We build palletizing cells for feed mills, cement works and bottling plants, and sell them with our own control cabinet.
For these cells we need a floor-mounted six-axis palletizing robot arm.

1. Volume: 200 arms a year.
2. Payload: 210 kg at a reach of 2,770 mm, measured from the vertical turning axis to the wrist centre. The load's centre of mass lies up to 150 mm beyond the tool face.
3. Stacking room: with the tool face pointing straight down, it must get to every height from 400 to 1,800 mm above the floor, at 1,200 to 2,300 mm from the turning axis, over at least 330° round the base.
4. Speed: it turns about its base at 90°/s with the full load.
5. Repeatability: ±0.5 mm at the tool face.
6. Tool face: ISO 9409-1-125-6-M10, to take our grippers.
7. Floor: concrete, with M20 anchors. The fixed part, sockets included, stays within 1,050 × 900 mm.
8. Supply: our cabinet holds the 400 V servo drives and the 24 V brake outputs. Its floor cables end in heavy-duty plugs of sizes 24B and 10B, and its earth lead in an M8 lug.
9. Surroundings: dust and splashing water, IP54.
10. Safety: the arm holds its load when the power fails. If the control fails, hard stops on the three main axes stop the loaded arm from full speed.
11. Handling: a truck with forks of 150 × 50 mm, which spread to 1,000 mm over their outsides, sets the arm in place. With its test weight it stays under 1,500 kg.
12. Running in: each arm comes with a removable test weight of at least 150 kg for the tool face. No loose piece of it weighs more than 20 kg, so that one person can fit it.

# The design

## What 210 kg asks of each joint

The load weighs 2,060 N. I choose 320 mm from axis 1 to axis 2, a link of 1,050 mm, and a forearm 290 mm above axis 3 and 1,375 mm long to the wrist centre. The tool face lies 215 mm further on, so the load's centre is 365 mm from axis 5.

I estimate the link at 243 kg, the elbow at 145 kg and the forearm with its hand at 100 kg.

- Axis 3: 2,060 N × 1.77 m, plus 100 kg at 1.1 m, is 4.7 kN m.
- Axis 2, arm stretched out: 2,060 N × 2.82 m is 5.8 kN m. The arm's own weight adds about 4.7, which makes 10.5 kN m.
- Axes 4 and 5: 2,060 N × 0.365 m, plus the hand, is 0.8 kN m.
- Axis 1 lifts nothing, but swings about 3,050 kg m².

The stacking room sets the travels. Its near low corner bends axis 3 down 63°, and full reach needs it 73° up. Its far top corner bends the wrist 101°. I allow 80° down, 125° up and ±120°.

## Four choices that shape the arm

| Question | Taken | Alternative | Why it loses |
|---|---|---|---|
| Drive of axis 3 | motor and reducer at the elbow | push rod from the shoulder | over 136° its lever falls to cos 68° = 0.37 of the crank; with a 300 mm crank the rod carries 42 kN |
| Weight on axis 2 | gas-loaded oil cylinder | no balancer | 10.5 kN m against a reducer rated for 7.0 |
| | | coil spring | 39 kN at 60 N/mm stores 12.7 kJ, about 64 kg of wire at 700 MPa |
| Stop of axis 1 | slider dragged along a track | fixed post | pin, post and two 95 mm buffers at 315 mm radius block 53°, which leaves 307° |
| Drive of axis 5 | motor 275 mm behind the wrist, with a belt | motor in line with its reducer | it would stand 348 mm out from the forearm's centre; the belt cover ends at 194 |

## Balancing the shoulder

A 60 mm piston on a 30 mm rod has 2,121 mm² on its oil side. The cylinder pivots 660 mm behind axis 2 and pulls on a pin 195 mm from it. Leaning 85° forward draws the rod out 207 mm and pushes 0.44 litre into two accumulators of 0.75 litre.

The pressure rises from 125 to 183 bar in a slow move. That gives 39 kN × 0.19 m = 7.4 kN m and leaves 3.1 for the drive. The drive's worst case is the link 50° back with the forearm stretched forward: there the balancer pulls the same way as the load, with 31 kN × 0.178 m = 5.5 kN m, and the drive holds about 5.8, or 6.3 with the gas at 45 °C. A fast move with hot gas reaches about 232 bar and 49 kN, which sizes the rod, pins and tie rods. A rupture disc opens at 330 bar.

## Motors and reducers

All six reducers are bought cycloidal units whose main bearings also carry the joint. At full reach ±0.5 mm is 0.6 arc minute, and axis 1 has no weight to take up play.

| Axis | Holds, kN m | Reducer rated, kN m | Motor through the gears at 85 %, kN m |
|---|---|---|---|
| 1 | – | 4.9 | 35 N m × 180 = 5.4 |
| 2 | 6.3 | 7.0 | 35 × 241 = 7.2 |
| 3 | 4.7 | 4.9 | 35 × 193 = 5.7 |
| 4 | 0.8 | 1.2 | 7.6 × 192 = 1.2 |
| 5 | 0.8 | 1.2 | 7.6 × 193.5 = 1.25 |
| 6 | – | 0.65 | 7.6 × 101 = 0.65 |

At 90°/s motor 1 turns at 2,700 rpm of its 3,500. Above 1,500 rpm motors 1 to 3 draw on short-time torque, so their heating over a real cycle has to be tested.

Reducer 4's taper rollers alone carry the forearm: 4.2 kN m against 5 allowed. A third bearing would have to line up with them.

## Stopping a runaway arm

At 100°/s the stretched arm brings ½ × 3,050 × 1.75² = 4.7 kJ to axis 1's stop. A pin under the column takes a slider along until a steel tube meets the track's end. The tube folds at 90 kN over 60 mm and absorbs 5.4 kJ. It is replaced after a hit.

Axes 2 and 3 have polyurethane pads, which take 350 J each; the one on the link takes 700. That stops axis 2 only from about 20°/s: ½ × 2,380 × 0.35² = 146 J, plus 3.1 kN m × 0.05 rad = 155 J from the weight. Tubes that fold would need far more room at the shoulder and elbow. Above that speed only the controller's limits and the brakes are left, too little when the control fails. Both axes must get such tubes, on axis 2 for ½ × 2,380 × 1.48² = 2.6 kJ plus the weight's share, and castings with room for them and a balancer with more stroke, as its piston meets the end at 91°. A limit switch on each main axis, wired past the controller, must cut its motor ahead of the stop.

## Castings for 200 a year

The housings hold oil, bearing seats and motor faces in curved walls. Sand casting gives these in one piece; weldments would need oil-tight seams inside. Castings get 2° of draft, 3 mm of stock on most machined faces, and openings that carry the cores.

| Pieces | Material | Process |
|---|---|---|
| Base | grey cast iron | sand cast, milled |
| Column, link arm, elbow and swing housings | ductile iron | sand cast, milled |
| Forearm tube, wrist housing, belt cover | aluminium A356, the wrist in T6 | sand cast, milled |
| Tool flange, trunnion, piston, coupling, weight adapter, collars | steel C45 | turned |
| Manifold, rear head, rod eye | C45 | milled |
| Piston rod; crank, pivot and stop pins | 42CrMo4 | turned, ground |
| Stop slider | 42CrMo4 | milled |
| Two pinions | 16MnCr5 | turned, hobbed, case-hardened |
| Balancer tube, fork pockets | S355 | turned; sawn |
| Connector panel, motor plate; stop cover, cable guard | S235; S355 | laser cut |
| Test weight's discs and web | S235 | turned; cut from plate |

The link is a hollow box with walls of about 15 mm. Halfway up, 7.2 kN m on about 0.75 million mm³ of section modulus is 10 MPa, so stiffness and a sound casting set the wall. The forearm tube, 216 mm outside and 188 inside, sees 10 MPa. The wrist housing has an open side window for motor 6's cables. The bars beside it see an estimated 120 MPa at axis 4's peak torque, hence T6, which yields at about 165. In fatigue it bears only about 60, so the bars must be worked out for a real cycle, thickened if need be, and tested.

## Cables through the turning joints

Each motor has a power and a feedback cable. All twelve rise through a 70 mm tube in axis 1. Those for motors 3 to 6 climb the link in a conduit, and four pass through axis 4. There 350° of twist is spread over 1.08 m between grips, 324° a metre; the cable is made for 360.

## Building and servicing

1. Fit reducer 1 and the drag stop to the base, lower the column on, and screw it down from below with the base on a stand.
2. Add motors 1 and 2, reducer 2, the link arm and the empty balancer.
3. Bolt on the elbow with its drives, then the forearm tube and the wrist housing.
4. Fit motor 5, the hand, reducer 5 and the belt, which a jack screw tensions.
5. Thread the cables toward the base, then fill the gear rooms and the balancer.

A service loop lets the connector panel come 300 mm off with its leads plugged in, to change the cell that keeps the encoders' turn counts.

## Against the brief

| Need | Verdict |
|---|---|
| 210 kg | torques met by estimate, but not shown on axis 3: 4.7 of 4.9 kN m, which 16 kg more in forearm and hand would use up. Their weight must be worked out from the model, and a larger reducer taken if it passes 116 kg. Reducer 1's bearings must also take 13 kN m of tilt, to be settled with its supplier |
| Reach 2,770 mm | met by 1 mm: the link leans 85°, not 90°, so a forearm of 1,370 mm would miss by 4. With 1,375 it is 320 + 1,050 × sin 85° + √(1,375² + 290²) = 2,771 |
| Stacking room, 330° | met at all four corners; 370° |
| 90°/s | met, 100°/s; motor heating to be tested |
| ±0.5 mm | to be tested |
| Tool face, 400 V supply, plugs, earth | met: six M10 on a 125 mm circle round an 80 mm pilot; 400 V motors with 24 V brakes; sockets 24B and 10B; an M8 stud |
| Fixed part 1,050 × 900 mm | met, 921 × 800; the still arm's 13 kN m puts about 4.6 kN on each rear M20 anchor. An emergency stop adds to that, so anchors and concrete must be worked out for it |
| IP54 | missed at the belt case. Its cover closes on a gasket, and the motor and reducer in it have their own seals, but dust and water still reach it from the open wrist housing. It needs liquid gasket under its reducer, whose screws must keep their grip, and a larger, sealed motor plate. The base is open below, so a bead of sealant is run round its foot once it is anchored |
| Holds without power | met: axis 2's brake holds 75 N m × 241 = 18 kN m. A broken belt would free axis 5. Reducer 5's input shaft needs its own power-off brake, for at least 2 × 800 / 129 = 12.4 N m to stop a load already falling, under a deeper cover, and it must also close when the belt breaks |
| Hard stops from full speed | met on axis 1 only with its motor cut off: one that still pushes adds up to 12.25 kN m × 0.19 rad = 2.3 kJ, too much for the tube. Missed on axes 2 and 3 |
| Forks, under 1,500 kg | pockets are 184 × 64 mm inside, 168 beside their screw heads, and their outer walls stand 954 mm apart, within the forks' 1,000; about 1,275 kg. The link must lean back to bring the weight over the forks; balance to be tested. A chain from the fork carriage runs through a 36 mm eye in the column's pivot arm, so that it can't tip off |
| Test weight | met, about 178 kg, discs of 16 kg. One more disc on each side brings it to the full payload |

The model that follows doesn't have the folding stops of axes 2 and 3, the limit switches, the balancer's longer stroke, axis 5's brake or the belt case's seals toward the wrist housing. They must all be in before its release.

design.py (build123d, millimetres) builds the pieces and their assembly, and ends with product, the parts list, where each made piece names the folder of its shop programs. Its other words: bodies: what moves as one, the first standing still; joins: how the copies of a body hold; joints: a tree, each at 0 in the pose drawn; stops: copies that meet at the end of a range; loops: pins that close a linkage; couples: gears, screws, belts and cables; followers: pushed along until they touch; cables: drawn only; order: each copy with the way it comes from, and how far; show: about six seconds of the product at work; stands: false if it is held, hung or bolted down; mounted: what a wall, door or bench holds; pushed: stays until it is moved on; yearly: how many are made in a year; spec: the ratings, loads, sizes and flows of such a product; drives: what moves each axis; tools: tool points with their payload; unit: two parts of one bought reducer or screw. Part 1 of 5:

FILE: design.py
"""Six-axis palletizing arm, 210 kg at 2,770 mm, with a barbell test weight on its flange."""
import math
from bisect import bisect
from collections import namedtuple
from functools import cache
from itertools import accumulate

from build123d import *


# ---------------------------------------------------------------- axes and pose
SHOULDER_OUT, SHOULDER_HIGH = 320, 675  # axis 2, from axis 1 and from the floor
LINK_LENGTH = 1050  # axis 2 to axis 3
ELBOW_OFFSET = 290  # axis 3 to axis 4
FOREARM_LENGTH = 1375  # axis 3 to the wrist centre
HAND_LENGTH = 215  # wrist centre to the tool face
ROLL, BEND, TWIST = -8, 25, 4

X, Y, Z = Vector(1, 0, 0), Vector(0, 1, 0), Vector(0, 0, 1)
FLOOR = Location()
LINK = Pos(0, -SHOULDER_OUT, SHOULDER_HIGH)
ELBOW = LINK * Pos(0, 0, LINK_LENGTH)
FOREARM = ELBOW * Pos(0, 0, ELBOW_OFFSET) * Rot(0, ROLL, 0)
WRIST = FOREARM * Pos(0, -FOREARM_LENGTH, 0)
HAND = WRIST * Rot(BEND, 0, 0)
TOOL = HAND * Pos(0, -HAND_LENGTH, 0) * Rot(0, TWIST, 0) * Rot(90, 0, 0)  # z out of the tool face


def facing(x, y, z, normal, across=None):
    """A plane at that point. Where it looks along x its first coordinate is y, else x."""
    return Plane((x, y, z), x_dir=across if across is not None else Y if normal.X else X, z_dir=normal)


def swung(angle, plane):
    """The plane, turned about x."""
    return Plane(Rot(angle, 0, 0) * plane.location)


def circle_of(d, count, start=0):
    return [(d / 2 * math.cos(a), d / 2 * math.sin(a)) for a in (math.radians(start + 360 * k / count) for k in range(count))]


def corners_of(wide, high):
    return [(u * wide / 2, v * high / 2) for u, v in ((1, 1), (-1, 1), (-1, -1), (1, -1))]


def oblong(u0, u1, v0, v1, *radius):
    return [(u0, v0, *radius), (u1, v0, *radius), (u1, v1, *radius), (u0, v1, *radius)]


def on_tangent(radius, angle, v):
    """The point at height v on the line that touches a circle at that angle."""
    return (radius - v * math.sin(math.radians(angle))) / math.cos(math.radians(angle)), v


DRAFT, STOCK, REAM_STOCK = 2, 3, 0.3  # degrees and machining stock on sand castings; what a reamer takes
SLIP, TIGHT, PILOT, LEAD = 0.04, 0.04, 5, 1  # a spigot's play, a press fit's interference, a pilot's depth, a lead-in
PITCH = {3: 0.5, 4: 0.7, 5: 0.8, 6: 1, 8: 1.25, 10: 1.5, 12: 1.75, 16: 2, 18: 1.5, 20: 1.5}  # M18 and M20 are fine
CLEAR = {3: 3.4, 4: 4.5, 5: 5.5, 6: 6.6, 8: 9, 10: 11, 12: 13.5, 16: 17.5, 20: 22}
CENTRE = [(0, 0)]
SEAL_RING = 1.5  # thickness of the copper and bonded rings under plugs and fittings

# Machined features. Each lies on a plane that looks out of the metal.
Flat = namedtuple("Flat", "name on wide high corner rise hole", defaults=(STOCK, 0))  # a faced area, perhaps round a cored hole
Seat = namedtuple("Seat", "name on d deep cored fit", defaults=(0, True))  # a round recess; a fit is H7 and has a lead-in
Spigot = namedtuple("Spigot", "name on d high outer")
BackFace = namedtuple("BackFace", "name on d outer deep")  # the far side of a flange
Slot = namedtuple("Slot", "name on long wide deep")  # round-ended, along its plane's x
Track = namedtuple("Track", "name on sizes deep")  # a cast, curved pocket about its plane's origin; sizes: of its sector
Undercut = namedtuple("Undercut", "name on d deep bore")  # a closed groove in a bore
LeadIn = namedtuple("LeadIn", "name on d")  # at the far mouth of a bore
Holes = namedtuple("Holes", "name on at kind d deep")  # drill, ream, tap, tap through, spot (deep: above the plane)


def round_flat(name, on, d, hole=0, rise=STOCK):
    return Flat(name, on, d, d, d / 2, rise, hole)


# Mastering: an axis is at zero where a gauge's key drops into the notches on both sides of its joint; axis 5 takes a gauge pin
ZERO_NOTCH, ZERO_PIN = (20, 8, 8), 8


def zero_notch(on, radius, way):
    return Slot("zero notch", Plane(on.origin + way * radius, way, on.z_dir), *ZERO_NOTCH)


# ---------------------------------------------------------------- bought servo motors: brake, absolute encoder, keyed shaft
Servo = namedtuple("Servo", "frame length cap_d cap spigot circle screw flange shaft stub key end_screw kg name")
LARGE = Servo(176, 262, 104, 38, 114.3, 200, 12, 20, 35, 79, (10, 8, 50), 12, 29, "AC servo motor 400 V 5.5 kW, 35 N m at 1500 rpm, 3500 rpm at most, 176 frame, 24 V brake 75 N m, absolute encoder")
SMALL = Servo(110, 172, 70, 28, 95, 130, 8, 12, 19, 55, (6, 6, 32), 6, 8, "AC servo motor 400 V 2.4 kW, 7.6 N m at 3000 rpm, 5000 rpm at most, 110 frame, 24 V brake 16 N m, absolute encoder")
POWER_THREAD, SIGNAL_THREAD, PLUG_HIGH, PLUG_LONG = 23, 17, 26, 40  # angled M23 and M17 plugs
MOTOR_SEAM, RATING_PLATE, RATING_PLATE_BACK = 1, (52, 30, 0.5), 115

# flange, its circle, screws and thread; case; carrier; length; the flange's distance from the output face and its thickness;
# the carrier's circle, screws in each of three groups, their angle and thread; central bore
Reducer = namedtuple("Reducer", "flange circle count screw case carrier length flange_at flange_thick bolt_circle group step bolt bore ratio kg name")
R1 = Reducer(490, 460, 20, 12, 430, 400, 125, 65, 35, 310, 5, 15, 12, 100, 45, 105, "sealed hollow cycloidal reducer 4900 N m, 45:1, with centre gear")
R2 = Reducer(370, 346, 24, 12, 322, 292, 125, 40, 35, 220, 5, 15, 16, 54, 241, 72, "cycloidal reducer 7000 N m, 241:1, with input gear")
R3 = Reducer(325, 304, 20, 12, 278, 250, 120, 25, 30, 190, 4, 18, 16, 54, 193, 52, "cycloidal reducer 4900 N m, 193:1, with input gear")
R4 = Reducer(290, 268, 16, 10, 248, 224, 80, 47, 25, 172, 4, 16, 10, 58, 59, 27, "sealed hollow cycloidal reducer 1200 N m, 59:1, with centre gear and taper roller main bearings for a tilting moment of 5 kN m, 12.5 at most")
R5 = Reducer(204, 187, 12, 8, 168, 144, 72, 44, 14, 104, 3, 24, 12, 30, 129, 12, "sealed cycloidal reducer 1200 N m, 129:1, with input shaft")
R6 = Reducer(190, 174, 12, 8, 156, 132, 68, 22, 16, 104, 3, 30, 10, 30, 101, 10, "cycloidal reducer 650 N m, 101:1, with input gear")
# Reducer 4's preloaded pair of taper roller bearings alone carries the forearm. Its 4.2 kN m over their spread of 155 puts 29 kN on each (C 90 kN, C0 210 kN),
# and 8 kN on a screw of the carrier. Their height and width
TAPER_ROLLERS = (15, 13)
Gears = namedtuple("Gears", "module pinion wheel wide above")  # above: from the carrier's face
GEARS_1, GEARS_4 = Gears(2, 30, 120, 22, 17), Gears(1.5, 26, 86, 18, 7)
BACKLASH = 0.1
BELT_PITCH, BELT_TEETH, BELT_WIDE, PULLEY_TEETH, BELT_AT = 5, 150, 25, (32, 48), 164.5  # HTD 750-5M-25
MOTOR_5_BACK = 274.7  # that belt's centre distance


def case_holes(r):
    return circle_of(r.circle, r.count, 180 / r.count)


def carrier_holes(r):
    return [p for k in range(r.group) for p in circle_of(r.bolt_circle, 3, (k - (r.group - 1) / 2) * r.step)]


def dowel_hole(r):
    return circle_of(r.bolt_circle, 1, 60)


def motor_holes(m):
    return circle_of(m.circle, 4, 45)


DOWEL, DOWEL_LONG, DOWEL_SLOT = 10, 20, 14
# The buffers of axes 2 and 3 are hard polyurethane pads bonded to steel plates. Each is met flat and on its whole face: 16 MPa at axis 2's rated torque, 41 at its peak.
BUFFER_ENERGY = {25: 350, 45: 700}  # joules that a pad of that height takes at 90 kN, squeezed to half
BUFFER_LONG, BUFFER_WIDE, BUFFER_HIGH, BUFFER_CORNER, BUFFER_PLATE, BUFFER_SCREW, BUFFER_SCREWS = 60, 35, 25, 8, 4, 6, circle_of(32, 2)
CONDUIT, CLIP_TAB, CLIP_THICK = 35, 14.5, 2.4  # the harness's sleeve; from a P-clip's screw to what it holds; its doubled band

# ---------------------------------------------------------------- base
FOOT, FOOT_THICK = 800, 30
CARRIER_1 = 365
BASE_TOP = CARRIER_1 - R1.flange_at - R1.flange_thick
BASE_BELL = [(0, 0), (335, 0), (254, 150, 120), (246, BASE_TOP + STOCK), (0, BASE_TOP + STOCK)]
BASE_ROOM = [(0, -70), (297, -70), (300, -STOCK), (298, 25, 30), (232, 146, 130), (230, 212, 10), (212, 228), (212, BASE_TOP + STOCK), (209, BASE_TOP + 50), (0, BASE_TOP + 50)]
BASE_RIB = [(255, 10), (490, 10), (490, 38), (245, 205)]
BOX_HALF, BOX_REAR, BOX_TOP = 180, 490, 195  # connector box
PANEL_WIDE, PANEL_HIGH, PANEL_THICK = 316, 150, 3
PANEL_SEAT, PANEL_WINDOW, GASKET = facing(0, BOX_REAR, 100, Y), (272, 108, 12), 2
PANEL = PANEL_SEAT.offset(0.8 * GASKET)  # the gasket is squeezed by a fifth
BOX_FLOOR = 24
BASE_CLIP, BASE_EARTH = facing(-50, 322, BOX_FLOOR, Z), facing(-110, 390, BOX_FLOOR, Z, Y)
REDUCER_1 = facing(0, 0, CARRIER_1, Z)
ANCHORS = corners_of(700, 540) + corners_of(540, 700)
CASE_1_TAPS = Holes("reducer 1 screws", facing(0, 0, BASE_TOP, Z), case_holes(R1), "tap", R1.screw, 24)
PANEL_TAPS = Holes("panel screws", PANEL_SEAT, corners_of(296, 130) + [(0, 65), (0, -65)], "tap", 6, 12)
# Drag stop of axis 1: a pin under the column takes the slider along, until the crash buffer ahead of it meets the track's end at 187 degrees either way.
# The loaded arm brings 4.7 kJ at full speed and reach; the buffer's tube folds at 90 kN and takes 5.4 kJ in 11 degrees.
# Its first peak of 130 kN gives 400 MPa in the dog, 220 in the pin, 210 in the pin's seat and 250 in the cover
STOP_PIN, STOP_PIN_OUT, STOP_PIN_SEAT, STOP_PIN_FREE, STOP_BOSS = 50, 315, 70, 37, 92
CRASH_TUBE, CRASH_WALL, CRASH_LONG, CRASH_FOOT, CRASH_STUD = 38, 3.2, 95, 6, (10, 16)
SLIDER_HALF, DOG_HALF, SLIDER_TRAVEL, CRASH_STROKE = 9, 4.5, 16, 11  # degrees about axis 1
CRASH_HALF = math.degrees(math.asin(CRASH_LONG / 2 / STOP_PIN_OUT))
TRACK_HALF, TRACK_WIDE, TRACK_DEEP, TRACK_CORNER = SLIDER_TRAVEL + SLIDER_HALF + 2 * CRASH_HALF, 60, 56, 10.5  # room for the tube's folds
SLIDER_PLAY, DOG_WIDE, DOG_HIGH, STOP_COVER_WIDE, STOP_COVER_THICK = 0.4, 28, 51, 128, 15
SLIDER_HIGH = TRACK_DEEP - SLIDER_PLAY
STOP_TRACK = Track("stop track", facing(0, 0, BASE_TOP, Z), (STOP_PIN_OUT, TRACK_HALF, TRACK_WIDE, TRACK_CORNER, -CRASH_HALF), TRACK_DEEP)
STOP_BAY, STOP_BAY_ROOMS = (294, 51, 196, 24), [((262, 45.5, 208, 14), 191), ((213, 44, 108, 14), 222)]  # sectors: the bay that carries the track; its hollows, with their heights


def round_axis_1(radius, *angles):
    """Points at those angles from straight behind."""
    return [circle_of(2 * radius, 1, 90 + angle)[0] for angle in angles]


STOP_TAPS = Holes("stop cover screws", STOP_TRACK.on, [p for side in (1, -1) for p in round_axis_1(STOP_PIN_OUT + side * 45, -42, -22, -11, 0, 11, 22, 42)], "tap", 12, 24)
SLIDER_TAPS = [Holes("buffer stud", facing(*round_axis_1(STOP_PIN_OUT, side * SLIDER_HALF)[0], TRACK_DEEP / 2, Y.rotate(Axis.Z, side * (90 + SLIDER_HALF + CRASH_HALF)), Z),
                     CENTRE, "tap", CRASH_STUD[0], CRASH_STUD[1] + 3) for side in (1, -1)]
BASE_CUTS = [
    Flat("sole", facing(0, 50, 0, -Z), FOOT + 60, FOOT + 160, 25),
    round_flat("reducer face", CASE_1_TAPS.on, 520, R1.case - 2 * STOCK),
    Seat("reducer bore", CASE_1_TAPS.on, R1.case, 42, R1.case - 2 * STOCK),
    CASE_1_TAPS,
    zero_notch(CASE_1_TAPS.on, R1.flange / 2, X),
    Flat("stop pad", facing(0, 268, BASE_TOP, Z), 600, 244, 10),
    STOP_TRACK,
    STOP_TAPS,
    Holes("anchor washers", facing(0, 0, FOOT_THICK - 2, Z), ANCHORS, "spot", 42, 3),
    Holes("M20 anchors", facing(0, 0, 0, -Z), ANCHORS, "drill", CLEAR[20], FOOT_THICK),
    Holes("locating pins", facing(0, 0, 0, -Z), circle_of(730, 2), "ream", 20, FOOT_THICK + 1),
    Holes("harness clip and earth", facing(0, 0, 0, -Z), [(seat.origin.X, -seat.origin.Y) for seat in (BASE_CLIP, BASE_EARTH)], "tap through", 8, BOX_FLOOR),
    Flat("panel face", PANEL_SEAT, 450, 250, 25),
    PANEL_TAPS,
    Flat("datum edge", facing(0, 2 - FOOT / 2, FOOT_THICK / 2, -Y), FOOT + 40, 60, 25),
]
# Heavy-duty sockets on the panel, sizes 24B and 10B: place, length, distance of the screws
SOCKETS = [((-58, 26), 140, 130), ((-81, -28), 93, 83)]
SOCKET_WIDE, SOCKET_SCREWS, EARTH_AT = 43, 32, (-8, -30)
PANEL_EARTH = facing(*PANEL.from_local_coords(EARTH_AT), -Y, -X)
LUG_THICK, LUG_WIRE = 1.1, Vector(20, 0, 3.5)  # the earth lead's lugs
BOARD_AT, BOARD_WIDE, BOARD_HIGH, BOARD_THICK, BOARD_POST = (76, 0), 100, 90, 1.6, 12  # feedback board
BOARD = facing(*PANEL.from_local_coords((*BOARD_AT, -BOARD_POST)), -Y)
BOARD_HOLES = corners_of(90, 80)
BOARD_PLUGS = [(u, v) for v in (26, 11, -4) for u in (-24, 10)]
BOARD_HEADER, BOARD_CELL = (38, 11), (0, -30)
HOLDER_HOLES = [(BOARD_CELL[0] + side * 23.24, BOARD_CELL[1] - side * 6) for side in (1, -1)]

# ---------------------------------------------------------------- column
SKIRT = 320
TURNTABLE = [(0, SKIRT - STOCK / 2), (255, SKIRT - STOCK / 2), (255, 388, 22), (0, 458)]
GEAR_ROOM_1 = [(0, 250), (220, 250), (220, CARRIER_1 - 8), (197, CARRIER_1 - 8), (197, CARRIER_1 - STOCK), (127, CARRIER_1 - STOCK), (127, 408, 3), (37, 408), (37, 520), (0, 520)]
MOTOR_1_OUT, MOTOR_1_FACE = GEARS_1.module * (GEARS_1.pinion + GEARS_1.wheel) / 2, 462
CARRIER_2, BARREL_RIM, MOTOR_2_FACE = -25, -34, -220  # along x
CASE_2_FACE = CARRIER_2 - R2.flange_at - R2.flange_thick
# Barrel and pedestal are one wall, measured from axis 2. Their flanks leave the round top at these angles, in front and behind
BARREL, BARREL_FLANKS, BARREL_FOOT, BARREL_STEP, BARREL_EDGE = 207, (210, 1), -250, -168, 28
PEDESTAL_FLANKS, PEDESTAL_INNER = (194, 22), 22
# x, top radius, underside, back; radii of toe, heel and rear shoulder
PEDESTAL = [(0, 178, -350, 218, 56, 20, 90), (-140, 173, -345, 213, 52, 16, 86), (-190, 165, -343, 210, 48, 14, 80), (MOTOR_2_FACE - STOCK, 134, -340, 205, 44, 12, 70)]
PEDESTAL_ROOM = [(4, -82, -332), (-172, -75, -326), (-194, -55, -324)]  # x, toe, floor
GEAR_ROOM_2 = [(0, 50), (207, 50), (209, 0), (208, BARREL_RIM + STOCK), (188, BARREL_RIM + STOCK), (188, CASE_2_FACE + STOCK), (158, CASE_2_FACE + STOCK), (158, -134), (165, -138),
               (165, -154), (150, -157), (118, -192), (54, -192), (54, MOTOR_2_FACE - STOCK), (51, -290), (0, -290)]
CRADLE = -166  # under the link's hub
PANEL_DEEP, PANELS = 14, [oblong(142, 188, -290, -150, 14), oblong(60, 122, -290, -150, 14), [(-44, -290, 14), (40, -290, 14), (40, -150, 14), (-78, -150, 14)]]  # sunk between the ribs of its side
ZERO_2 = Z.rotate(Axis.X, -25)
FORK_LUG, FORK_AT = 285, (100, 378)
FORK_POCKET, FORK_LONG = (200, 80, 8), 240  # box section
FORK_SCREWS = [(u, 0) for u in (-50, 0, 50)]
PIVOT_BACK, PIVOT_FACE, PIVOT_SEAT, PIVOT_PIN = 660, 48, 86, 55  # the balancer's pivot behind axis 2
PIVOT_ARM = [(20, 385), (208, 385), (255, 480, 200), (402, 650, 70), (372, 735, 45), (295, 728, 60), (165, 570, 400), (62, 484, 40)]
# The gear room of axis 2 has a floor of its own over the dry pedestal. A narrow well leads from its lowest point down to the drain plug
DRAIN_WELL, DRAIN_WELL_AT, DRAIN_WELL_WIDE = [(-300, 600), (-300, 506, 12), (-380, 425, 12), (-398, 425), (-398, 470, 12), (-428, 525, 12), (-428, 600)], -142, 42
DRAIN_WELL_WALL = [(-284, 600), (-284, 498, 20), (-380, 396, 20), (-480, 396), (-480, 600)]
PEDESTAL_PORTS = [facing(0, -156, 460, X), facing(0, -396, 428, X)]  # they carry the pedestal's core
# A wedge on the link meets the front buffer, or the rear one, at these angles of axis 2
SHOULDER_STOPS, STOP_RADIUS, STOP_DROP, STOP_AT, REAR_STOP_SLANT = (86.5, -51.5), 228, 48, -44, 37
FRONT_STOP = facing(STOP_AT, -STOP_RADIUS, -STOP_DROP, Z)
REAR_STOP = swung(REAR_STOP_SLANT, facing(STOP_AT, STOP_RADIUS, -BUFFER_HIGH, Z, -X))
STOP_SEATS = [Plane(LINK * seat.location) for seat in (FRONT_STOP, REAR_STOP)]
STOP_LUG = [(17, STOCK), (16, -14, 12), (-70, -78), (-70, STOCK)]  # under each seat: outward and up from its middle
TUBE_1 = (80, 70, 230)  # cable tube: outside, inside, length
AXIS_2 = facing(0, -SHOULDER_OUT, SHOULDER_HIGH, X)
REDUCER_2 = AXIS_2.offset(CARRIER_2)
UNDER_COLUMN = facing(0, 0, CARRIER_1, -Z)
PIVOT = facing(PIVOT_FACE, PIVOT_BACK - SHOULDER_OUT, SHOULDER_HIGH, X)
PIVOT_REAR = facing(*PIVOT.offset(-PIVOT_SEAT).origin, -X)
STOP_PIN_FACE = facing(0, -STOP_PIN_OUT, SKIRT, -Z)
MOTOR_1_TAPS = Holes("motor 1 screws", facing(-MOTOR_1_OUT, 0, MOTOR_1_FACE, Z), motor_holes(LARGE), "tap", LARGE.screw, 18)
MOTOR_2_TAPS = Holes("motor 2 screws", facing(MOTOR_2_FACE, -SHOULDER_OUT, SHOULDER_HIGH, -X), motor_holes(LARGE), "tap", LARGE.screw, 18)
CASE_2_TAPS = Holes("reducer 2 screws", AXIS_2.offset(CASE_2_FACE), case_holes(R2), "tap", R2.screw, 24)
FORK_TAPS = [Holes(f"{hand} fork pocket", facing(side * FORK_LUG, *FORK_AT, X * side), FORK_SCREWS, "tap", 16, 26) for hand, side in (("right", 1), ("left", -1))]
COLUMN_CLIP = facing(141, -75, 411, Z)
# Place and wall of each oil plug. Axis 2 is filled from the top until the oil runs out of the level plug, 73 over the axis: three quarters up its reducer
DRAIN_2 = (facing(DRAIN_WELL_AT - 14, -418, 435, -Y), 22)
LEVEL_2, FILLER_2 = (facing(-208, 113 - SHOULDER_OUT, SHOULDER_HIGH + 73, -X), 44), (facing(-146, 90 - SHOULDER_OUT, SHOULDER_HIGH + 168, Z), 36)
FILLERS_1 = [(facing(95, y, 424, Z), 17) for y in (-55, 55)]  # filler and vent of axis 1, which drains through its reducer's flange
PEDESTAL_VENT = Holes("pedestal vent", facing(-66, -462, 492, -Y), CENTRE, "drill", 14, 30)
DRAIN_1 = facing(*circle_of(R1.flange - 2, 1, 36)[0], -R1.flange_at - 14, Vector(circle_of(2, 1, 36)[0]), Z)
MOTOR_WALL = 28


def flipped(points):
    """The same holes, seen from the mating face."""
    return [(u, -v) for u, v in points]


def tapped_pad(name, on, d, deep, pad, kind="tap", rise=8):
    return [Holes(f"{name} seat", on, CENTRE, "spot", pad, rise), Holes(name, on, CENTRE, kind, d, deep)]


def buffer_pad(name, on, rise=STOCK):
    return [Flat(f"{name} seat", on, BUFFER_LONG + 8, BUFFER_WIDE + 2, BUFFER_CORNER, rise), Holes(name, on, BUFFER_SCREWS, "tap", BUFFER_SCREW, 12)]


def dowel_slot(on, r, through=0):
    """The pilot centres a carrier and its dowel only clocks it, so the dowel has room toward the axis. A slot that goes through is cut from the far side."""
    at = on.from_local_coords((dowel_hole(r) if through else flipped(dowel_hole(r)))[0])
    return Slot("dowel slot", Plane(at, at - on.origin, on.z_dir), DOWEL_SLOT, DOWEL + SLIP, through or DOWEL_LONG / 2 + 1)


def clip_pad(on, deep, kind, rise, name="harness clip"):
    return [Flat(f"{name} seat", Plane(on.from_local_coords((20, 0)), on.x_dir, on.z_dir), 72, 28, 10, rise), Holes(name, on, CENTRE, kind, 8, deep)]


COLUMN_CUTS = [
    round_flat("skirt", facing(0, 0, SKIRT, -Z), 550, 430),
    Seat("pilot rim", UNDER_COLUMN.offset(PILOT + STOCK), 438, STOCK, 394, False),
    Seat("carrier 1 pilot and face", UNDER_COLUMN.offset(PILOT), R1.carrier, PILOT, 250),
    Holes("carrier 1 screws", UNDER_COLUMN, carrier_holes(R1), "tap", R1.bolt, 22),
    dowel_slot(UNDER_COLUMN, R1),
    zero_notch(facing(0, 0, SKIRT, -Z), TURNTABLE[1][0], X),
    Seat("cable tube bore", facing(0, 0, MOTOR_1_FACE - 22, -Z), TUBE_1[0], 23, 74),  # from the reducer's side, so that both run true
    Undercut("cable tube face", facing(0, 0, MOTOR_1_FACE, -Z), TUBE_1[0] + 10, 11, 74),
    round_flat("stop pin face", STOP_PIN_FACE, STOP_BOSS + 12),
    Seat("stop pin bore", STOP_PIN_FACE, STOP_PIN, STOP_PIN_SEAT, STOP_PIN - 10),
    round_flat("barrel rim", AXIS_2.offset(BARREL_RIM), 2 * BARREL + 1, 376),
    zero_notch(AXIS_2.offset(BARREL_RIM), BARREL, ZERO_2)._replace(name="barrel notch"),
    Seat("reducer 2 face", CASE_2_TAPS.on.offset(STOCK), R2.flange + 3, STOCK, R2.case - 2 * STOCK, False),
    Seat("reducer 2 bore", CASE_2_TAPS.on, R2.case, 38, R2.case - 2 * STOCK),
    CASE_2_TAPS,
    Seat("motor 2 bore", AXIS_2.offset(MOTOR_2_FACE + MOTOR_WALL), LARGE.spigot, MOTOR_WALL + 1, 108),  # from the reducer's side, so that both run true
    round_flat("pivot face", PIVOT, 100, 48),
    Seat("pivot bore", PIVOT, PIVOT_PIN, PIVOT_SEAT + 1, PIVOT_PIN - 10),
    Holes("chain eye", facing(38, 250, 560, X), CENTRE, "drill", 36, 54),  # for a chain to the fork carriage; in the middle of the pivot arm, where the balancer bends it least
    round_flat("motor 2 face", MOTOR_2_TAPS.on, 280, 100),
    LeadIn("motor 2 lead-in", MOTOR_2_TAPS.on, LARGE.spigot),
    MOTOR_2_TAPS,
    round_flat("pivot head face", PIVOT_REAR, 100, 48),
    LeadIn("pivot lead-in", PIVOT_REAR, PIVOT_PIN),
    *[cut for taps in FORK_TAPS for cut in (Flat(f"{taps.name} face", taps.on, 220, 130, 25), taps)],
    Flat("motor 1 face", facing(-MOTOR_1_OUT - 10, 18, MOTOR_1_FACE, Z), 200, 190, 8, 10),
    Flat("motor 1 edge", facing(-MOTOR_1_OUT - 10, -78, MOTOR_1_FACE, Z), 200, 22, 5, 10),  # a thin cutter passes the pedestal
    Seat("motor 1 bore", MOTOR_1_TAPS.on, LARGE.spigot, 24),
    MOTOR_1_TAPS,
    *buffer_pad("front buffer", STOP_SEATS[0]),
    *clip_pad(COLUMN_CLIP, 16, "tap", 16),
    *tapped_pad("oil drain", DRAIN_2[0], 18, DRAIN_2[1], 56, "tap through", 30),
    PEDESTAL_VENT,
    *tapped_pad("oil level", LEVEL_2[0], 18, LEVEL_2[1], 26, "tap through", 21),
    *tapped_pad("oil filler", FILLER_2[0], 18, FILLER_2[1], 26, "tap through", 20),
    *[cut for seat, wall in FILLERS_1 for cut in tapped_pad("oil plug", seat, 18, wall, 26, "tap through")],
]
COLUMN_SLANTED = buffer_pad("rear buffer", STOP_SEATS[1])

# ---------------------------------------------------------------- link arm: height, inner side, outer side, half width
LINK_ROWS = [(-50, 14, 205, 196), (30, 14, 214, 200), (120, 14, 204, 192), (210, 16, 218, 172), (300, 30, 256, 146), (400, 64, 278, 125), (560, 90, 286, 113),
             (700, 95, 282, 110), (830, 92, 264, 112), (950, 80, 232, 122), (1010, 72, 180, 130), (1090, 68, 132, 124), (1150, 66, 106, 88), (1176, 66, 94, 50)]
LINK_CORNER, LINK_WALL = 42, 15
CARRIER_3 = R3.flange_at + R3.flange_thick
LOWER_HUB, UPPER_HUB = 203, 175
SHROUD_BORE, ELBOW_SEAM = R3.flange + 7, 3  # the upper hub reaches over reducer 3's flange and screws, up to a seam with the elbow housing
LOWER_SEAT, UPPER_SEAT = 13, 85  # under the screw heads, along x
CRANK, CRANK_PIN, CRANK_FACE, CRANK_DEEP, CLEVIS, BALANCER_AT = 195, 35, 154, 114, 66, 95  # the balancer's pin behind axis 2
WEDGE_BACK, WEDGE_FOOT = (258, 284), (36, 66)  # the stop wedge's back over axis 2, at its tip and its root; how far its foot reaches behind and ahead
CORE_HOLE = (100, 72, 48)  # in the front leg: x, z, diameter
NAME_PLATE, NAME_PLATE_AT = (70, 130, 1), facing(97.5, 0, 660, -X)
LINK_PADS, LINK_PAD = [facing(x, 0, z, -X) for x, z in ((44, 375), (90, 790))], 50  # the casting's locating pads
AXIS_3 = facing(0, 0, LINK_LENGTH, X)
ELBOW_STOPS = (81.5, -126.5)  # axis 3's angles where the elbow's buffer meets the link's block, and a lug behind the elbow meets the link's buffer
ELBOW_STOP_RADIUS, ELBOW_STOP_AT, ELBOW_BUFFER_SLANT = 198, 4, 33
LINK_BUFFER, LINK_BUFFER_HIGH = facing(ELBOW_STOP_AT, -44, LINK_LENGTH - ELBOW_STOP_RADIUS, Y), 45
ELBOW_BUFFER = swung(-ELBOW_BUFFER_SLANT, facing(ELBOW_STOP_AT, -ELBOW_STOP_RADIUS, 0, -Z))  # from axis 3
LINK_BLOCK, LINK_BLOCK_RADIUS = (ELBOW_STOP_AT - BUFFER_LONG / 2 - 2, 124, LINK_LENGTH - 219, LINK_LENGTH - 120), 222  # from and to along x, underside and top; from axis 3
LINK_BLOCK_ROOT = facing(48, -126, 0, Y - X, Z)  # beside the buffer it runs back into the link
LINK_SCOOP, LINK_SCOOP_LONG = Plane((55, -117, 314), x_dir=(0.6, -0.75, 0), z_dir=(-0.75, -0.6, 0.42)), 130  # a facet that runs out down the front inner corner
ZERO_3 = -Y
LINK_CLIPS = [facing(x, -52, z, X, -Y) for x, z in ((275, 400), (267, 800))]
HOSE_SEATS = [facing(x, 52, z, X) for x, z in ((274, 430), (270, 760))]  # spare threads for the hose package that comes with a gripper
HUB_2, HUB_3 = facing(CARRIER_2, 0, 0, -X), facing(CARRIER_3, 0, LINK_LENGTH, -X)
HUB_2_HEADS = Holes("carrier 2 screw heads", Plane.YZ.offset(LOWER_SEAT), carrier_holes(R2), "spot", 26, 4)
HUB_3_HEADS = Holes("carrier 3 screw heads", AXIS_3.offset(UPPER_SEAT), carrier_holes(R3), "spot", 26, 4)
HUB_RECESS, SHROUD_RIM = 16, HUB_3.offset(CARRIER_3 - ELBOW_SEAM)
CRANK_SEAT, CRANK_HEAD = facing(CRANK_FACE, CRANK, 0, X), (60, 6)
CRANK_TAPS = Holes("crank pin screws", CRANK_SEAT, circle_of(48, 2, 90), "tap", 6, 13)
LINK_CUTS = [
    round_flat("hub rim", HUB_2.offset(PILOT), 2 * LOWER_HUB + 6, R2.carrier - 2 * STOCK),
    round_flat("shroud rim", SHROUD_RIM, 2 * UPPER_HUB + 8, SHROUD_BORE, STOCK + 2),
    Seat("pilot rim", HUB_3.offset(PILOT + STOCK), R3.case + 8, STOCK, R3.carrier - 2 * STOCK, False),
    *[cut for hub, r, deep in ((HUB_2, R2, LOWER_SEAT - CARRIER_2), (HUB_3, R3, UPPER_SEAT - CARRIER_3)) for cut in (
        Seat("carrier pilot and face", hub.offset(PILOT), r.carrier, PILOT, r.bolt_circle - 50),
        Holes("carrier screws", hub, carrier_holes(r), "drill", CLEAR[r.bolt], deep + 4),
        Holes("oil filler", hub.offset(-HUB_RECESS), CENTRE, "tap through", 18, deep - HUB_RECESS + 3),  # a key reaches the motor's end screw through it
        dowel_slot(hub, r))],
    zero_notch(HUB_2.offset(PILOT), LOWER_HUB, ZERO_2),
    zero_notch(SHROUD_RIM, UPPER_HUB + 5, ZERO_3),
    Flat("name plate", NAME_PLATE_AT, NAME_PLATE[0] + 8, NAME_PLATE[1] + 8, 10, 6),
    HUB_2_HEADS,
    HUB_3_HEADS,
    *[Holes("oil filler seat", heads.on, CENTRE, "spot", 26, 4) for heads in (HUB_2_HEADS, HUB_3_HEADS)],
    Holes("crank pin head", CRANK_SEAT, CENTRE, "spot", CRANK_HEAD[0] + 2, STOCK + 1),
    CRANK_TAPS,
    Seat("crank pin", CRANK_SEAT, CRANK_PIN, CRANK_DEEP),
    *[cut for seat in HOSE_SEATS for cut in tapped_pad("hose clip", seat, 8, 16, 22, "tap through")],
    *[cut for seat in LINK_CLIPS for cut in clip_pad(seat, 16, "tap through", 10)],
    *buffer_pad("buffer", LINK_BUFFER),
]

# ---------------------------------------------------------------- elbow housing
# Drum and neck are one shell, seen along axis 3, with a crowned side. Its rim runs round the motor's recess: up the front as a rib, and over the rounded back into the barrel of axis 4
ELBOW_DRUM, ELBOW_BACK, ELBOW_WAIST = UPPER_HUB, 122, (80, 60)
ELBOW_NECK = [(-107, 0), (ELBOW_BACK, 0), (ELBOW_BACK, 312, 110), (-107, 312, 60)]
ELBOW_CROWN, ELBOW_CROWN_FALL = [(-180, -112), (0, -127), (330, -72)], 3.5  # z, x; degrees toward the rear
ELBOW_FLANK, ELBOW_LEAN, ELBOW_RIM = 58, 16, 37  # its depth to where it leans in, and that angle; the rim's width at its foot
ELBOW_LUGS = [[(17.5, STOCK, 2), (17.5, -15, 6), (-34, -76, 3), (-34, STOCK, 3)], [(19, 0, 3), (19, 22, 14), (-52, 84, 4), (-52, 0, 4)]]  # front and rear: outward and along their faces' normals
ELBOW_POCKET_FLOOR = -60  # over the gear case the recess goes down to here
GEAR_CASE_3 = [(0, -20), (162, -20), (160, -88, 14), (142, -103), (0, -103)]
MOTOR_3_FACE, CARRIER_4, MOTOR_4_FACE, ELBOW_REAR = -100, -105, 140, 112
MOTOR_4_OUT = GEARS_4.module * (GEARS_4.pinion + GEARS_4.wheel) / 2
GEAR_ROOM_3 = [(0, 70), (133, 70), (136, STOCK), (136, -34), (143, -38), (143, -69, 4), (120, MOTOR_3_FACE + MOTOR_WALL), (54, MOTOR_3_FACE + MOTOR_WALL), (54, MOTOR_3_FACE - STOCK), (51, -170), (0, -170)]
ELBOW_FLANGE = [(0, CARRIER_4 - 8), (127, CARRIER_4 - 8), (127, CARRIER_4 + 18, 10), (100, CARRIER_4 + 32), (0, CARRIER_4 + 32)]
# Behind its flange the barrel swells down into the neck: y, underside, top, half width, squareness
ELBOW_ROWS = [(-98, 165, 415, 125, 2), (-72, 175, 405, 115, 2), (-35, 168, 400, 112, 2), (5, 140, 392, 115, 2), (50, 112, 374, 118, 2), (90, 106, 354, 106, 2), (110, 112, 347, 87, 2), (ELBOW_BACK + 2, 128, 340, 58, 2)]
ELBOW_WALL, SUMP_4 = 16, 168
HUB_ROOM = [(0, 0), (ELBOW_DRUM + 4, 0), (ELBOW_DRUM + 7, 58, 50), (ELBOW_DRUM + 85, 140), (0, 140)]  # for the link's upper hub
ELBOW_RELIEF, ELBOW_RELIEF_D = Plane((95, 90, 205), z_dir=(0.9, 0.25, -0.3)), 100  # a facet clears the link while its buffer is squeezed
GEAR_ROOM_4 = [(0, -175), (109, -175), (109, CARRIER_4 - STOCK), (70, CARRIER_4 - STOCK), (70, -60), (19, -60), (19, 175), (0, 175)]
MOTOR_4_PLATE, MOTOR_4_HALF = oblong(110, MOTOR_4_FACE + 6, 318, 442, 6), 68
SHAFT_TUNNEL = [(-95, 310, 414, 38, 34), (60, 300, 420, 44, 34), (ELBOW_REAR + 2, 290, 432, 56, 26)]  # y, underside, top, half width, corner radius
TUBE_4 = (44, 36, 305)
BEARING_4, BEARING_4_AT = (20, 47, 14), -64  # 6204; a shoulder and a circlip hold each of its rings, so it locates the pinion both ways
AXIS_4 = facing(0, 0, ELBOW_OFFSET, Y, -Z)
REDUCER_3, REDUCER_4 = Plane.YZ.offset(CARRIER_3), AXIS_4.offset(CARRIER_4)
ELBOW_FRONT = facing(0, CARRIER_4, ELBOW_OFFSET, -Y, -Z)
SHAFT_4 = facing(0, CARRIER_4, ELBOW_OFFSET + MOTOR_4_OUT, -Y)
ELBOW_GATE = facing(0, MOTOR_4_FACE + 6, 410, Y)
PINION_GROOVE = Undercut("circlip groove", SHAFT_4.offset(CARRIER_4 - BEARING_4_AT + 1.85), 49.5, 1.85, BEARING_4[1])  # DIN 472
ELBOW_CLIP = facing(116, 40, ELBOW_OFFSET, X, Z)  # it holds the harness over axis 4, where the link never comes
MOTOR_3_CLIP, MOTOR_3_LEADS = facing(-56, 118, 165, Y, Z), 20
# Place and wall of each oil plug: drain and filler of axis 3, filler of axis 4; and its drain, at the lowest point of the barrel
ELBOW_PLUGS = [(facing(MOTOR_3_FACE, y, z, -X), 32) for y, z in ((-30, -112), (-108, 40))] + [(facing(110, -25, ELBOW_OFFSET, X), 16)]
DRAIN_4 = facing(-20, 118, SUMP_4 + 8, Y)
CASE_3_TAPS = Holes("reducer 3 screws", Plane.YZ, case_holes(R3), "tap", R3.screw, 24)
MOTOR_3_TAPS = Holes("motor 3 screws", facing(MOTOR_3_FACE, 0, 0, -X), motor_holes(LARGE), "tap", LARGE.screw, 18)
MOTOR_4_TAPS = Holes("motor 4 screws", facing(0, MOTOR_4_FACE, ELBOW_OFFSET + MOTOR_4_OUT, Y), motor_holes(SMALL), "tap", SMALL.screw, 16)
ELBOW_CUTS = [
    round_flat("reducer 3 face", Plane.YZ, 2 * ELBOW_DRUM + 2, R3.case - 2 * STOCK),
    Seat("reducer 3 bore", Plane.YZ, R3.case, 38, R3.case - 2 * STOCK),
    CASE_3_TAPS,
    Seat("motor 3 bore", Plane.YZ.offset(MOTOR_3_FACE + MOTOR_WALL), LARGE.spigot, MOTOR_WALL + 1, 108),
    zero_notch(Plane.YZ, ELBOW_DRUM + 5, ZERO_3),
    *clip_pad(ELBOW_CLIP, 14, "tap", 4),
    Flat("motor 3 face", MOTOR_3_TAPS.on, 182, 182, 10, STOCK + 1),
    LeadIn("motor 3 lead-in", MOTOR_3_TAPS.on, LARGE.spigot),
    MOTOR_3_TAPS,
    *[cut for seat, wall in ELBOW_PLUGS for cut in tapped_pad("oil plug", seat, 18, wall, 26, "tap through")],
    *tapped_pad("oil drain", DRAIN_4, 18, 28, 26, "tap through"),
    round_flat("pilot rim", ELBOW_FRONT.offset(PILOT), 270, R4.carrier - 2 * STOCK),
    Seat("carrier 4 pilot and face", ELBOW_FRONT.offset(PILOT), R4.carrier, PILOT, 136),
    Seat("pinion and bearing bore", SHAFT_4, BEARING_4[1] - TIGHT / 2, BEARING_4_AT + BEARING_4[2] - CARRIER_4),
    PINION_GROOVE,
    Holes("drive shaft way", SHAFT_4.offset(CARRIER_4 - BEARING_4_AT - BEARING_4[2]), CENTRE, "drill", 40, 10),
    Holes("carrier 4 screws", ELBOW_FRONT, carrier_holes(R4), "tap", R4.bolt, 20),
    dowel_slot(ELBOW_FRONT, R4),
    zero_notch(ELBOW_FRONT.offset(PILOT), ELBOW_FLANGE[1][0], Z),
    Flat("gate", ELBOW_GATE, 44, 56, 10, 32),
    Flat("motor 4 face", MOTOR_4_TAPS.on, 170, 170, 25, 6),
    Seat("motor 4 bore", MOTOR_4_TAPS.on, SMALL.spigot, 6),
    MOTOR_4_TAPS,
    Holes("coupling way", MOTOR_4_TAPS.on.offset(-6), CENTRE, "drill", 46, 18),
    Holes("cable tube collar", AXIS_4.offset(ELBOW_REAR), CENTRE, "spot", 55, 14),
    Seat("cable tube bore", AXIS_4.offset(ELBOW_REAR), TUBE_4[0], 23, 38),
    *clip_pad(MOTOR_3_CLIP, 14, "tap", 4, "lead clip"),
]
ELBOW_SLANTED = buffer_pad("buffer", ELBOW_BUFFER)

# ---------------------------------------------------------------- forearm tube
TUBE_START, TUBE_END = CARRIER_4 - R4.flange_at - R4.flange_thick, -595
TUBE_D, TUBE_BORE, WRIST_FLANGE, WRIST_SPIGOT, WRIST_PLAY = 216, 188, 280, 200, 0.2
TUBE_FLANGES = (30, 22)
FLANGE_WASHER = (10.5, 20, 2)  # the tube is sized as cast, without T6: 130 MPa under these washers, 10 MPa in its wall
ZERO_LUG = (26, 155)  # width, radius
TUBE_REAR, TUBE_FRONT = facing(0, TUBE_START, 0, Y), facing(0, TUBE_END, 0, -Y)
WRIST_SCREWS, WRIST_DOWEL = circle_of(254, 16, 11.25), [(127, 0)]
TUBE_CUTS = [
    round_flat("reducer 4 face", TUBE_REAR, R4.flange + 30, 220),
    zero_notch(TUBE_REAR, ZERO_LUG[1], Z),
    Seat("reducer 4 pilot", TUBE_REAR, R4.case, 10, TUBE_BORE),
    Holes("reducer 4 screws", TUBE_REAR, case_holes(R4), "drill", CLEAR[R4.screw], TUBE_FLANGES[0] + 5),
    BackFace("screw heads", TUBE_REAR.offset(-TUBE_FLANGES[0]), 247, 2 * ZERO_LUG[1], 8),
    round_flat("wrist face", TUBE_FRONT, WRIST_FLANGE + 30, TUBE_BORE),
    Seat("wrist pilot", TUBE_FRONT, WRIST_SPIGOT, 8, TUBE_BORE),
    Holes("wrist screws", TUBE_FRONT, WRIST_SCREWS, "tap through", 10, TUBE_FLANGES[1] + 3),
    Holes("dowel", TUBE_FRONT, WRIST_DOWEL, "ream", DOWEL, DOWEL_LONG / 2),
]

# ---------------------------------------------------------------- wrist housing, from the wrist centre
WRIST_TEMPER = "T6"  # the bars beside its window carry axis 4's torque, so the foundry heat treats the casting
WRIST_REAR, WRIST_FLANGE_THICK, WRIST_WALL = FOREARM_LENGTH + TUBE_END, 20, 12
# distance behind the centre, near side, far side, half height, fullness
WRIST_ROWS = [(0, -127, 130, 90, 6), (150, -127, 130, 100, 6), (310, -127, 128, 108, 5), (390, -122, 120, 104, 3.6), (480, -105, 104, 97, 2.5),
              (580, -97, 97, 96, 2), (680, -102, 102, 101, 2), (765, -110, 110, 109, 2)]
FORK_GAP, THROAT = 100, 182
WINDOW, WINDOW_LIP = (72, 335, 66), (56, 372, 78)  # front, rear, half height
CARRIER_5, COVER_FACE = 76, 150
CASE_5_FACE = CARRIER_5 + R5.flange_at
BELT_CASE, BELT_RIM = (122, 106), 16  # radii at the wrist and at the motor
COVER_HIGH, COVER_WALL, COVER_FLANGE = 42, 5, 7
PLATE, PLATE_D, PLATE_THICK, PLATE_SCREWS = (120, 160, 36), 172, 8, corners_of(44, 134)  # motor 5 slides on it to tension the belt
BEARING_5, CHEEK_FACE, BEARING_5_DEEP = (60, 95, 18), -130, 22  # 6012
WRIST_BACK = facing(0, WRIST_REAR, 0, Y)
REDUCER_5 = facing(CARRIER_5, 0, 0, -X)
CHEEK = facing(CHEEK_FACE, 0, 0, -X)
COVER_SCREWS = [(u, side * v) for side in (1, -1) for u, v in ((-105, 44), (-30, 110), (85, 109), (195, 103), (305, 93), (366, 35))]
CASE_5_TAPS = Holes("reducer 5 screws", Plane.YZ.offset(CASE_5_FACE), case_holes(R5), "tap through", R5.screw, 21)
PLATE_TAPS = Holes("motor plate screws", facing(CASE_5_FACE, MOTOR_5_BACK, 0, X), PLATE_SCREWS, "tap", 6, 17)
TENSIONER, JACK_HIGH, JACK_LONG = (16, 50), 7, 35  # a square block; the head of its jack screw pushes the motor plate back
TENSIONER_TAPS = Holes("tensioner screws", facing(CASE_5_FACE, 188, 0, X), [(0, -17), (0, 17)], "tap through", 6, 21)
TENSIONER_CUTS = [Holes("screws", Plane.XY.offset(TENSIONER[0]), TENSIONER_TAPS.at, "drill", CLEAR[6], TENSIONER[0]),
                  Holes("jack screw", facing(TENSIONER[0] / 2, 0, JACK_HIGH, X), CENTRE, "tap through", 6, TENSIONER[0])]
ZERO_5 = -76  # the gauge pin's place, ahead of axis 5
COVER_TAPS = Holes("cover screws", Plane.YZ.offset(COVER_FACE), COVER_SCREWS, "tap", 5, 13)
COVER_SEAT = COVER_TAPS.on.offset(0.8 * GASKET)  # on its squeezed gasket
GUARD_TAPS = Holes("cable guard screws", facing(-115, 0, 92, Z), [(0, -22), (0, 22)], "tap", 6, 13)
GUARD_WIDE, GUARD_OUT, GUARD_DOWN, GUARD_THICK, GUARD_TOE, GUARD_CORNER, GUARD_HOLE = 96, 46, 104, 3, 12, 10, 8
GUARD_HOLES = [(u, v) for u in (-28, 0, 28) for v in (28, 54, 80)]  # for tying on a gripper's leads
WRIST_CLIP, WRIST_CLIP_WALL = facing(-98, 395, 0, X, -Z), 21  # takes the twist of axis 4 off the plugs; a hand reaches it through the window
WRIST_CLIP_HEAD = facing(*WRIST_CLIP.offset(-WRIST_CLIP_WALL).origin, -X)
WRIST_CUTS = [
    Flat("cover face", facing(COVER_FACE, 130, 0, X), 540, 270, 25),
    Seat("reducer 5 face", CASE_5_TAPS.on.offset(STOCK), R5.flange + 4, STOCK, R5.case - 2 * STOCK, False),
    Seat("reducer 5 bore", CASE_5_TAPS.on, R5.case, 21, R5.case - 2 * STOCK),
    Seat("motor plate face", PLATE_TAPS.on.offset(STOCK), PLATE_D + 6, STOCK, 116, False),
    CASE_5_TAPS,
    PLATE_TAPS,
    Flat("tensioner seat", TENSIONER_TAPS.on, 30, 64, 10),
    TENSIONER_TAPS,
    COVER_TAPS,
    round_flat("cheek boss", CHEEK, 130, 80),
    Seat("support bearing bore", CHEEK, BEARING_5[1] + SLIP / 2, BEARING_5_DEEP + 2, 86),  # its outer ring floats; the reducer locates the hand
    *tapped_pad("zero pin", facing(-125, ZERO_5, 0, -X), ZERO_PIN, 26, 12, "ream"),
    *tapped_pad("harness clip", WRIST_CLIP_HEAD, CLEAR[8], WRIST_CLIP_WALL, 15, "drill"),
    Flat("cable guard pad", GUARD_TAPS.on, 50, 110, 10, 6),
    GUARD_TAPS,
    round_flat("spigot end", WRIST_BACK.offset(6), 300, 154),
    Spigot("spigot and flange", WRIST_BACK, WRIST_SPIGOT - WRIST_PLAY, 6, WRIST_FLANGE + 6),
    Holes("wrist screws", WRIST_BACK, WRIST_SCREWS, "drill", CLEAR[10], WRIST_FLANGE_THICK + 5),
    Holes("dowel", WRIST_BACK, WRIST_DOWEL, "ream", DOWEL, 11),
    BackFace("screw heads", WRIST_BACK.offset(-WRIST_FLANGE_THICK), 233, WRIST_FLANGE, 8),
]
COVER_HEADS = Holes("screw heads", Plane.XY.offset(COVER_FLANGE - 1), COVER_SCREWS, "spot", 10, 3)
COVER_CUTS = [
    Flat("joint face", facing(130, 0, 0, -Z), 520, 270, 25),
    Holes("cover screws", facing(0, 0, 0, -Z), COVER_SCREWS, "drill", CLEAR[5], COVER_FLANGE),
    COVER_HEADS,
    Flat("gate", facing(-BELT_CASE[0] - 9, 0, -0.3, Z), 22, 80, 10, COVER_FLANGE + 1),
]

# ---------------------------------------------------------------- swing housing and tool flange
FLANGE_D, FLANGE_THICK, FLANGE_PILOT, FLANGE_SCREWS, FLANGE_DOWEL = 160, 22, 80, circle_of(125, 6), circle_of(125, 1, 30)  # ISO 9409-1-125-6-M10
CARRIER_6 = FLANGE_THICK - HAND_LENGTH
CASE_6_FACE, MOTOR_6_FACE = CARRIER_6 + R6.flange_at + R6.flange_thick, -100
NEAR_EAR, FAR_EAR = (-96, -78, 48), (58, CARRIER_5 + PILOT, 80)  # from, to, radius
NEAR_ARM = [(-77, 90), (-100, 90), (-100, -45, 30), (-84, -150), (-60, -150), (-60, -92), (-77, -62, 30)]  # seen from above, with stock
FAR_ARM = [(58, 90), (86, 90), (86, -70, 30), (80, -150), (58, -150)]
TRUNNION_BORE, TRUNNION_SCREWS, TRUNNION_PILOT = 28, circle_of(44, 4, 45), 4
TRUNNION_LONG = NEAR_EAR[0] + TRUNNION_PILOT - (CHEEK_FACE + BEARING_5_DEEP - BEARING_5[2])
REDUCER_6 = facing(0, CARRIER_6, 0, -Y)
FLANGE_BACK = Plane.XY.rotated((0, 0, 15)).offset(-FLANGE_THICK)  # the carrier's screws fall between the tool's
CASE_6_TAPS = Holes("reducer 6 screws", facing(0, CASE_6_FACE, 0, -Y), case_holes(R6), "tap", R6.screw, 17)
MOTOR_6_SEAT = facing(0, MOTOR_6_FACE, 0, Y)
MOTOR_6_TAPS = Holes("motor 6 screws", MOTOR_6_SEAT, motor_holes(SMALL), "tap", SMALL.screw, 11)
HAND_PLUGS = [(facing(side * 92, -126, 0, X * side), 18) for side in (1, -1)]
TRUNNION_TAPS = Holes("trunnion screws", facing(NEAR_EAR[0] + TRUNNION_PILOT, 0, 0, -X), TRUNNION_SCREWS, "tap through", 6, 16)

HAND_CUTS = [
    round_flat("reducer 6 face", CASE_6_TAPS.on, R6.flange + 30, R6.case - 2 * STOCK),
    Seat("reducer 6 bore", CASE_6_TAPS.on, R6.case, 33, R6.case - 2 * STOCK),
    Seat("motor 6 bore", facing(0, MOTOR_6_FACE - 18, 0, -Y), SMALL.spigot, 22, 88),
    CASE_6_TAPS,
    zero_notch(CASE_6_TAPS.on, R6.flange / 2, Z),
    Flat("motor 6 face", MOTOR_6_SEAT, 114, 200, 25, 5),
    round_flat("pilot rim", Plane.YZ.offset(FAR_EAR[1]), 190, rise=5),
    Seat("carrier 5 pilot and face", Plane.YZ.offset(FAR_EAR[1]), R5.carrier, PILOT),
    Holes("carrier 5 screws", Plane.YZ.offset(CARRIER_5), carrier_holes(R5), "tap through", R5.bolt, 19),
    dowel_slot(Plane.YZ.offset(CARRIER_5), R5),
    round_flat("trunnion face", facing(NEAR_EAR[0], 0, 0, -X), 170, rise=4),
    Seat("trunnion pilot", facing(NEAR_EAR[0], 0, 0, -X), BEARING_5[0], TRUNNION_PILOT),
    Holes("cable way", TRUNNION_TAPS.on, CENTRE, "drill", TRUNNION_BORE + 2, 16),
    TRUNNION_TAPS,
    *tapped_pad("zero pin", facing(-93, ZERO_5, 0, -X), ZERO_PIN, 12, 12, "ream"),
    *[cut for seat, wall in HAND_PLUGS for cut in tapped_pad("oil plug", seat, 18, wall, 24, "tap through")],
]

# ---------------------------------------------------------------- axis 4's drive shaft
SHAFT_4_LONG = MOTOR_4_FACE - SMALL.stub - 2 - CARRIER_4 - GEARS_4.above
SHAFT_4_SEAT = BEARING_4_AT - CARRIER_4 - GEARS_4.above
SHAFT_4_KEY = Slot("keyseat", facing(SMALL.shaft / 2, 0, SHAFT_4_LONG - 20, X, Z), SMALL.key[2], SMALL.key[0], 3.5)
COUPLING_D, COUPLING_LONG = 38, 80
COUPLING_TAPS = Holes("set screws", facing(COUPLING_D / 2, 0, 0, X, Z), [(52, 0), (68, 0)], "tap through", 6, 8)
END_WASHERS = {LARGE: (48, 4), SMALL: (28, 3)}

# ---------------------------------------------------------------- hydro-pneumatic balancer, z from its pivot to the rod eye
# Oil on the rod's side stands at 125 bar with the link upright. A fast move to 85 degrees takes it to 213 bar, 45 kN and 8.4 kN m about axis 2;
# with the gas at 45 C it is 232 bar and 49 kN, 70% of what bursts the disc. Each tie rod is tightened to 38 kN, piston and eye to 60 kN on threadlocker.
BALANCER = facing(BALANCER_AT, PIVOT_BACK - SHOULDER_OUT, SHOULDER_HIGH, -Y).location
CYLINDER_BORE, CYLINDER_D, CYLINDER_END, CYLINDER_AT, CYLINDER_LONG = 60, 75, 72, 40, 270
HEAD, HEAD_SOCKET, TIE_RODS, TIE_ROD_LONG = 90, 14, corners_of(66, 66), 350
ROD, ROD_THREAD, ROD_ENDS, ROD_FLATS, PISTON_AT, PISTON_LONG = 30, 20, (24, 28), 27, 44, 40
EYE_AT, EYE_SHANK, EYE_D, EYE_WIDE = PIVOT_BACK - CRANK, 76, 98, 42
ROD_AT = PISTON_AT + PISTON_LONG - ROD_ENDS[0]
ROD_LONG = EYE_AT - EYE_SHANK + ROD_ENDS[1] - ROD_AT
MANIFOLD_AT, MANIFOLD_THICK, MANIFOLD_END, GALLERY = CYLINDER_AT + CYLINDER_LONG - HEAD_SOCKET, 70, 222, 25
ACCUMULATORS, ACCUMULATOR_D, ACCUMULATOR_LONG = [(96, 0), (196, 0)], 96, 195
SERVICE_PORTS = [(120, 0), (165, 0)]  # rupture disc, filling coupling
PIVOT_BUSH, THRUST_WASHER, ROD_BUSH = (PIVOT_PIN, 60, 40), (PIVOT_PIN + 0.3, 80, 2), (ROD, 34, 15)
EYE_BEARING = (CRANK_PIN, 72, 28)  # its inner ring floats on the crank pin
ROD_SEAL, WIPER, ROD_WAY, OIL_ROOM = (ROD, 40, 7), (ROD, 40, 5), ROD + 0.2, 36
BAR_CORNER = 2  # of bright square bar
PISTON_SEAL, GUIDE_RING, TUBE_SEAL = (50, CYLINDER_BORE, 7), (57, CYLINDER_BORE - 0.06, 6), (68, 2.5)
# The rear head swings between two thrust washers, under a plate on the pin's end
PIVOT_PLAY, PIVOT_PLATE = 0.3, (82, 10)
PIVOT_END = BALANCER_AT + HEAD / 2 + THRUST_WASHER[2] + PIVOT_PLAY - PIVOT_FACE
PIVOT_TAPS = Holes("end plate screws", Plane.XY.offset(PIVOT_END), circle_of(32, 3, 90), "tap", 8, 18)
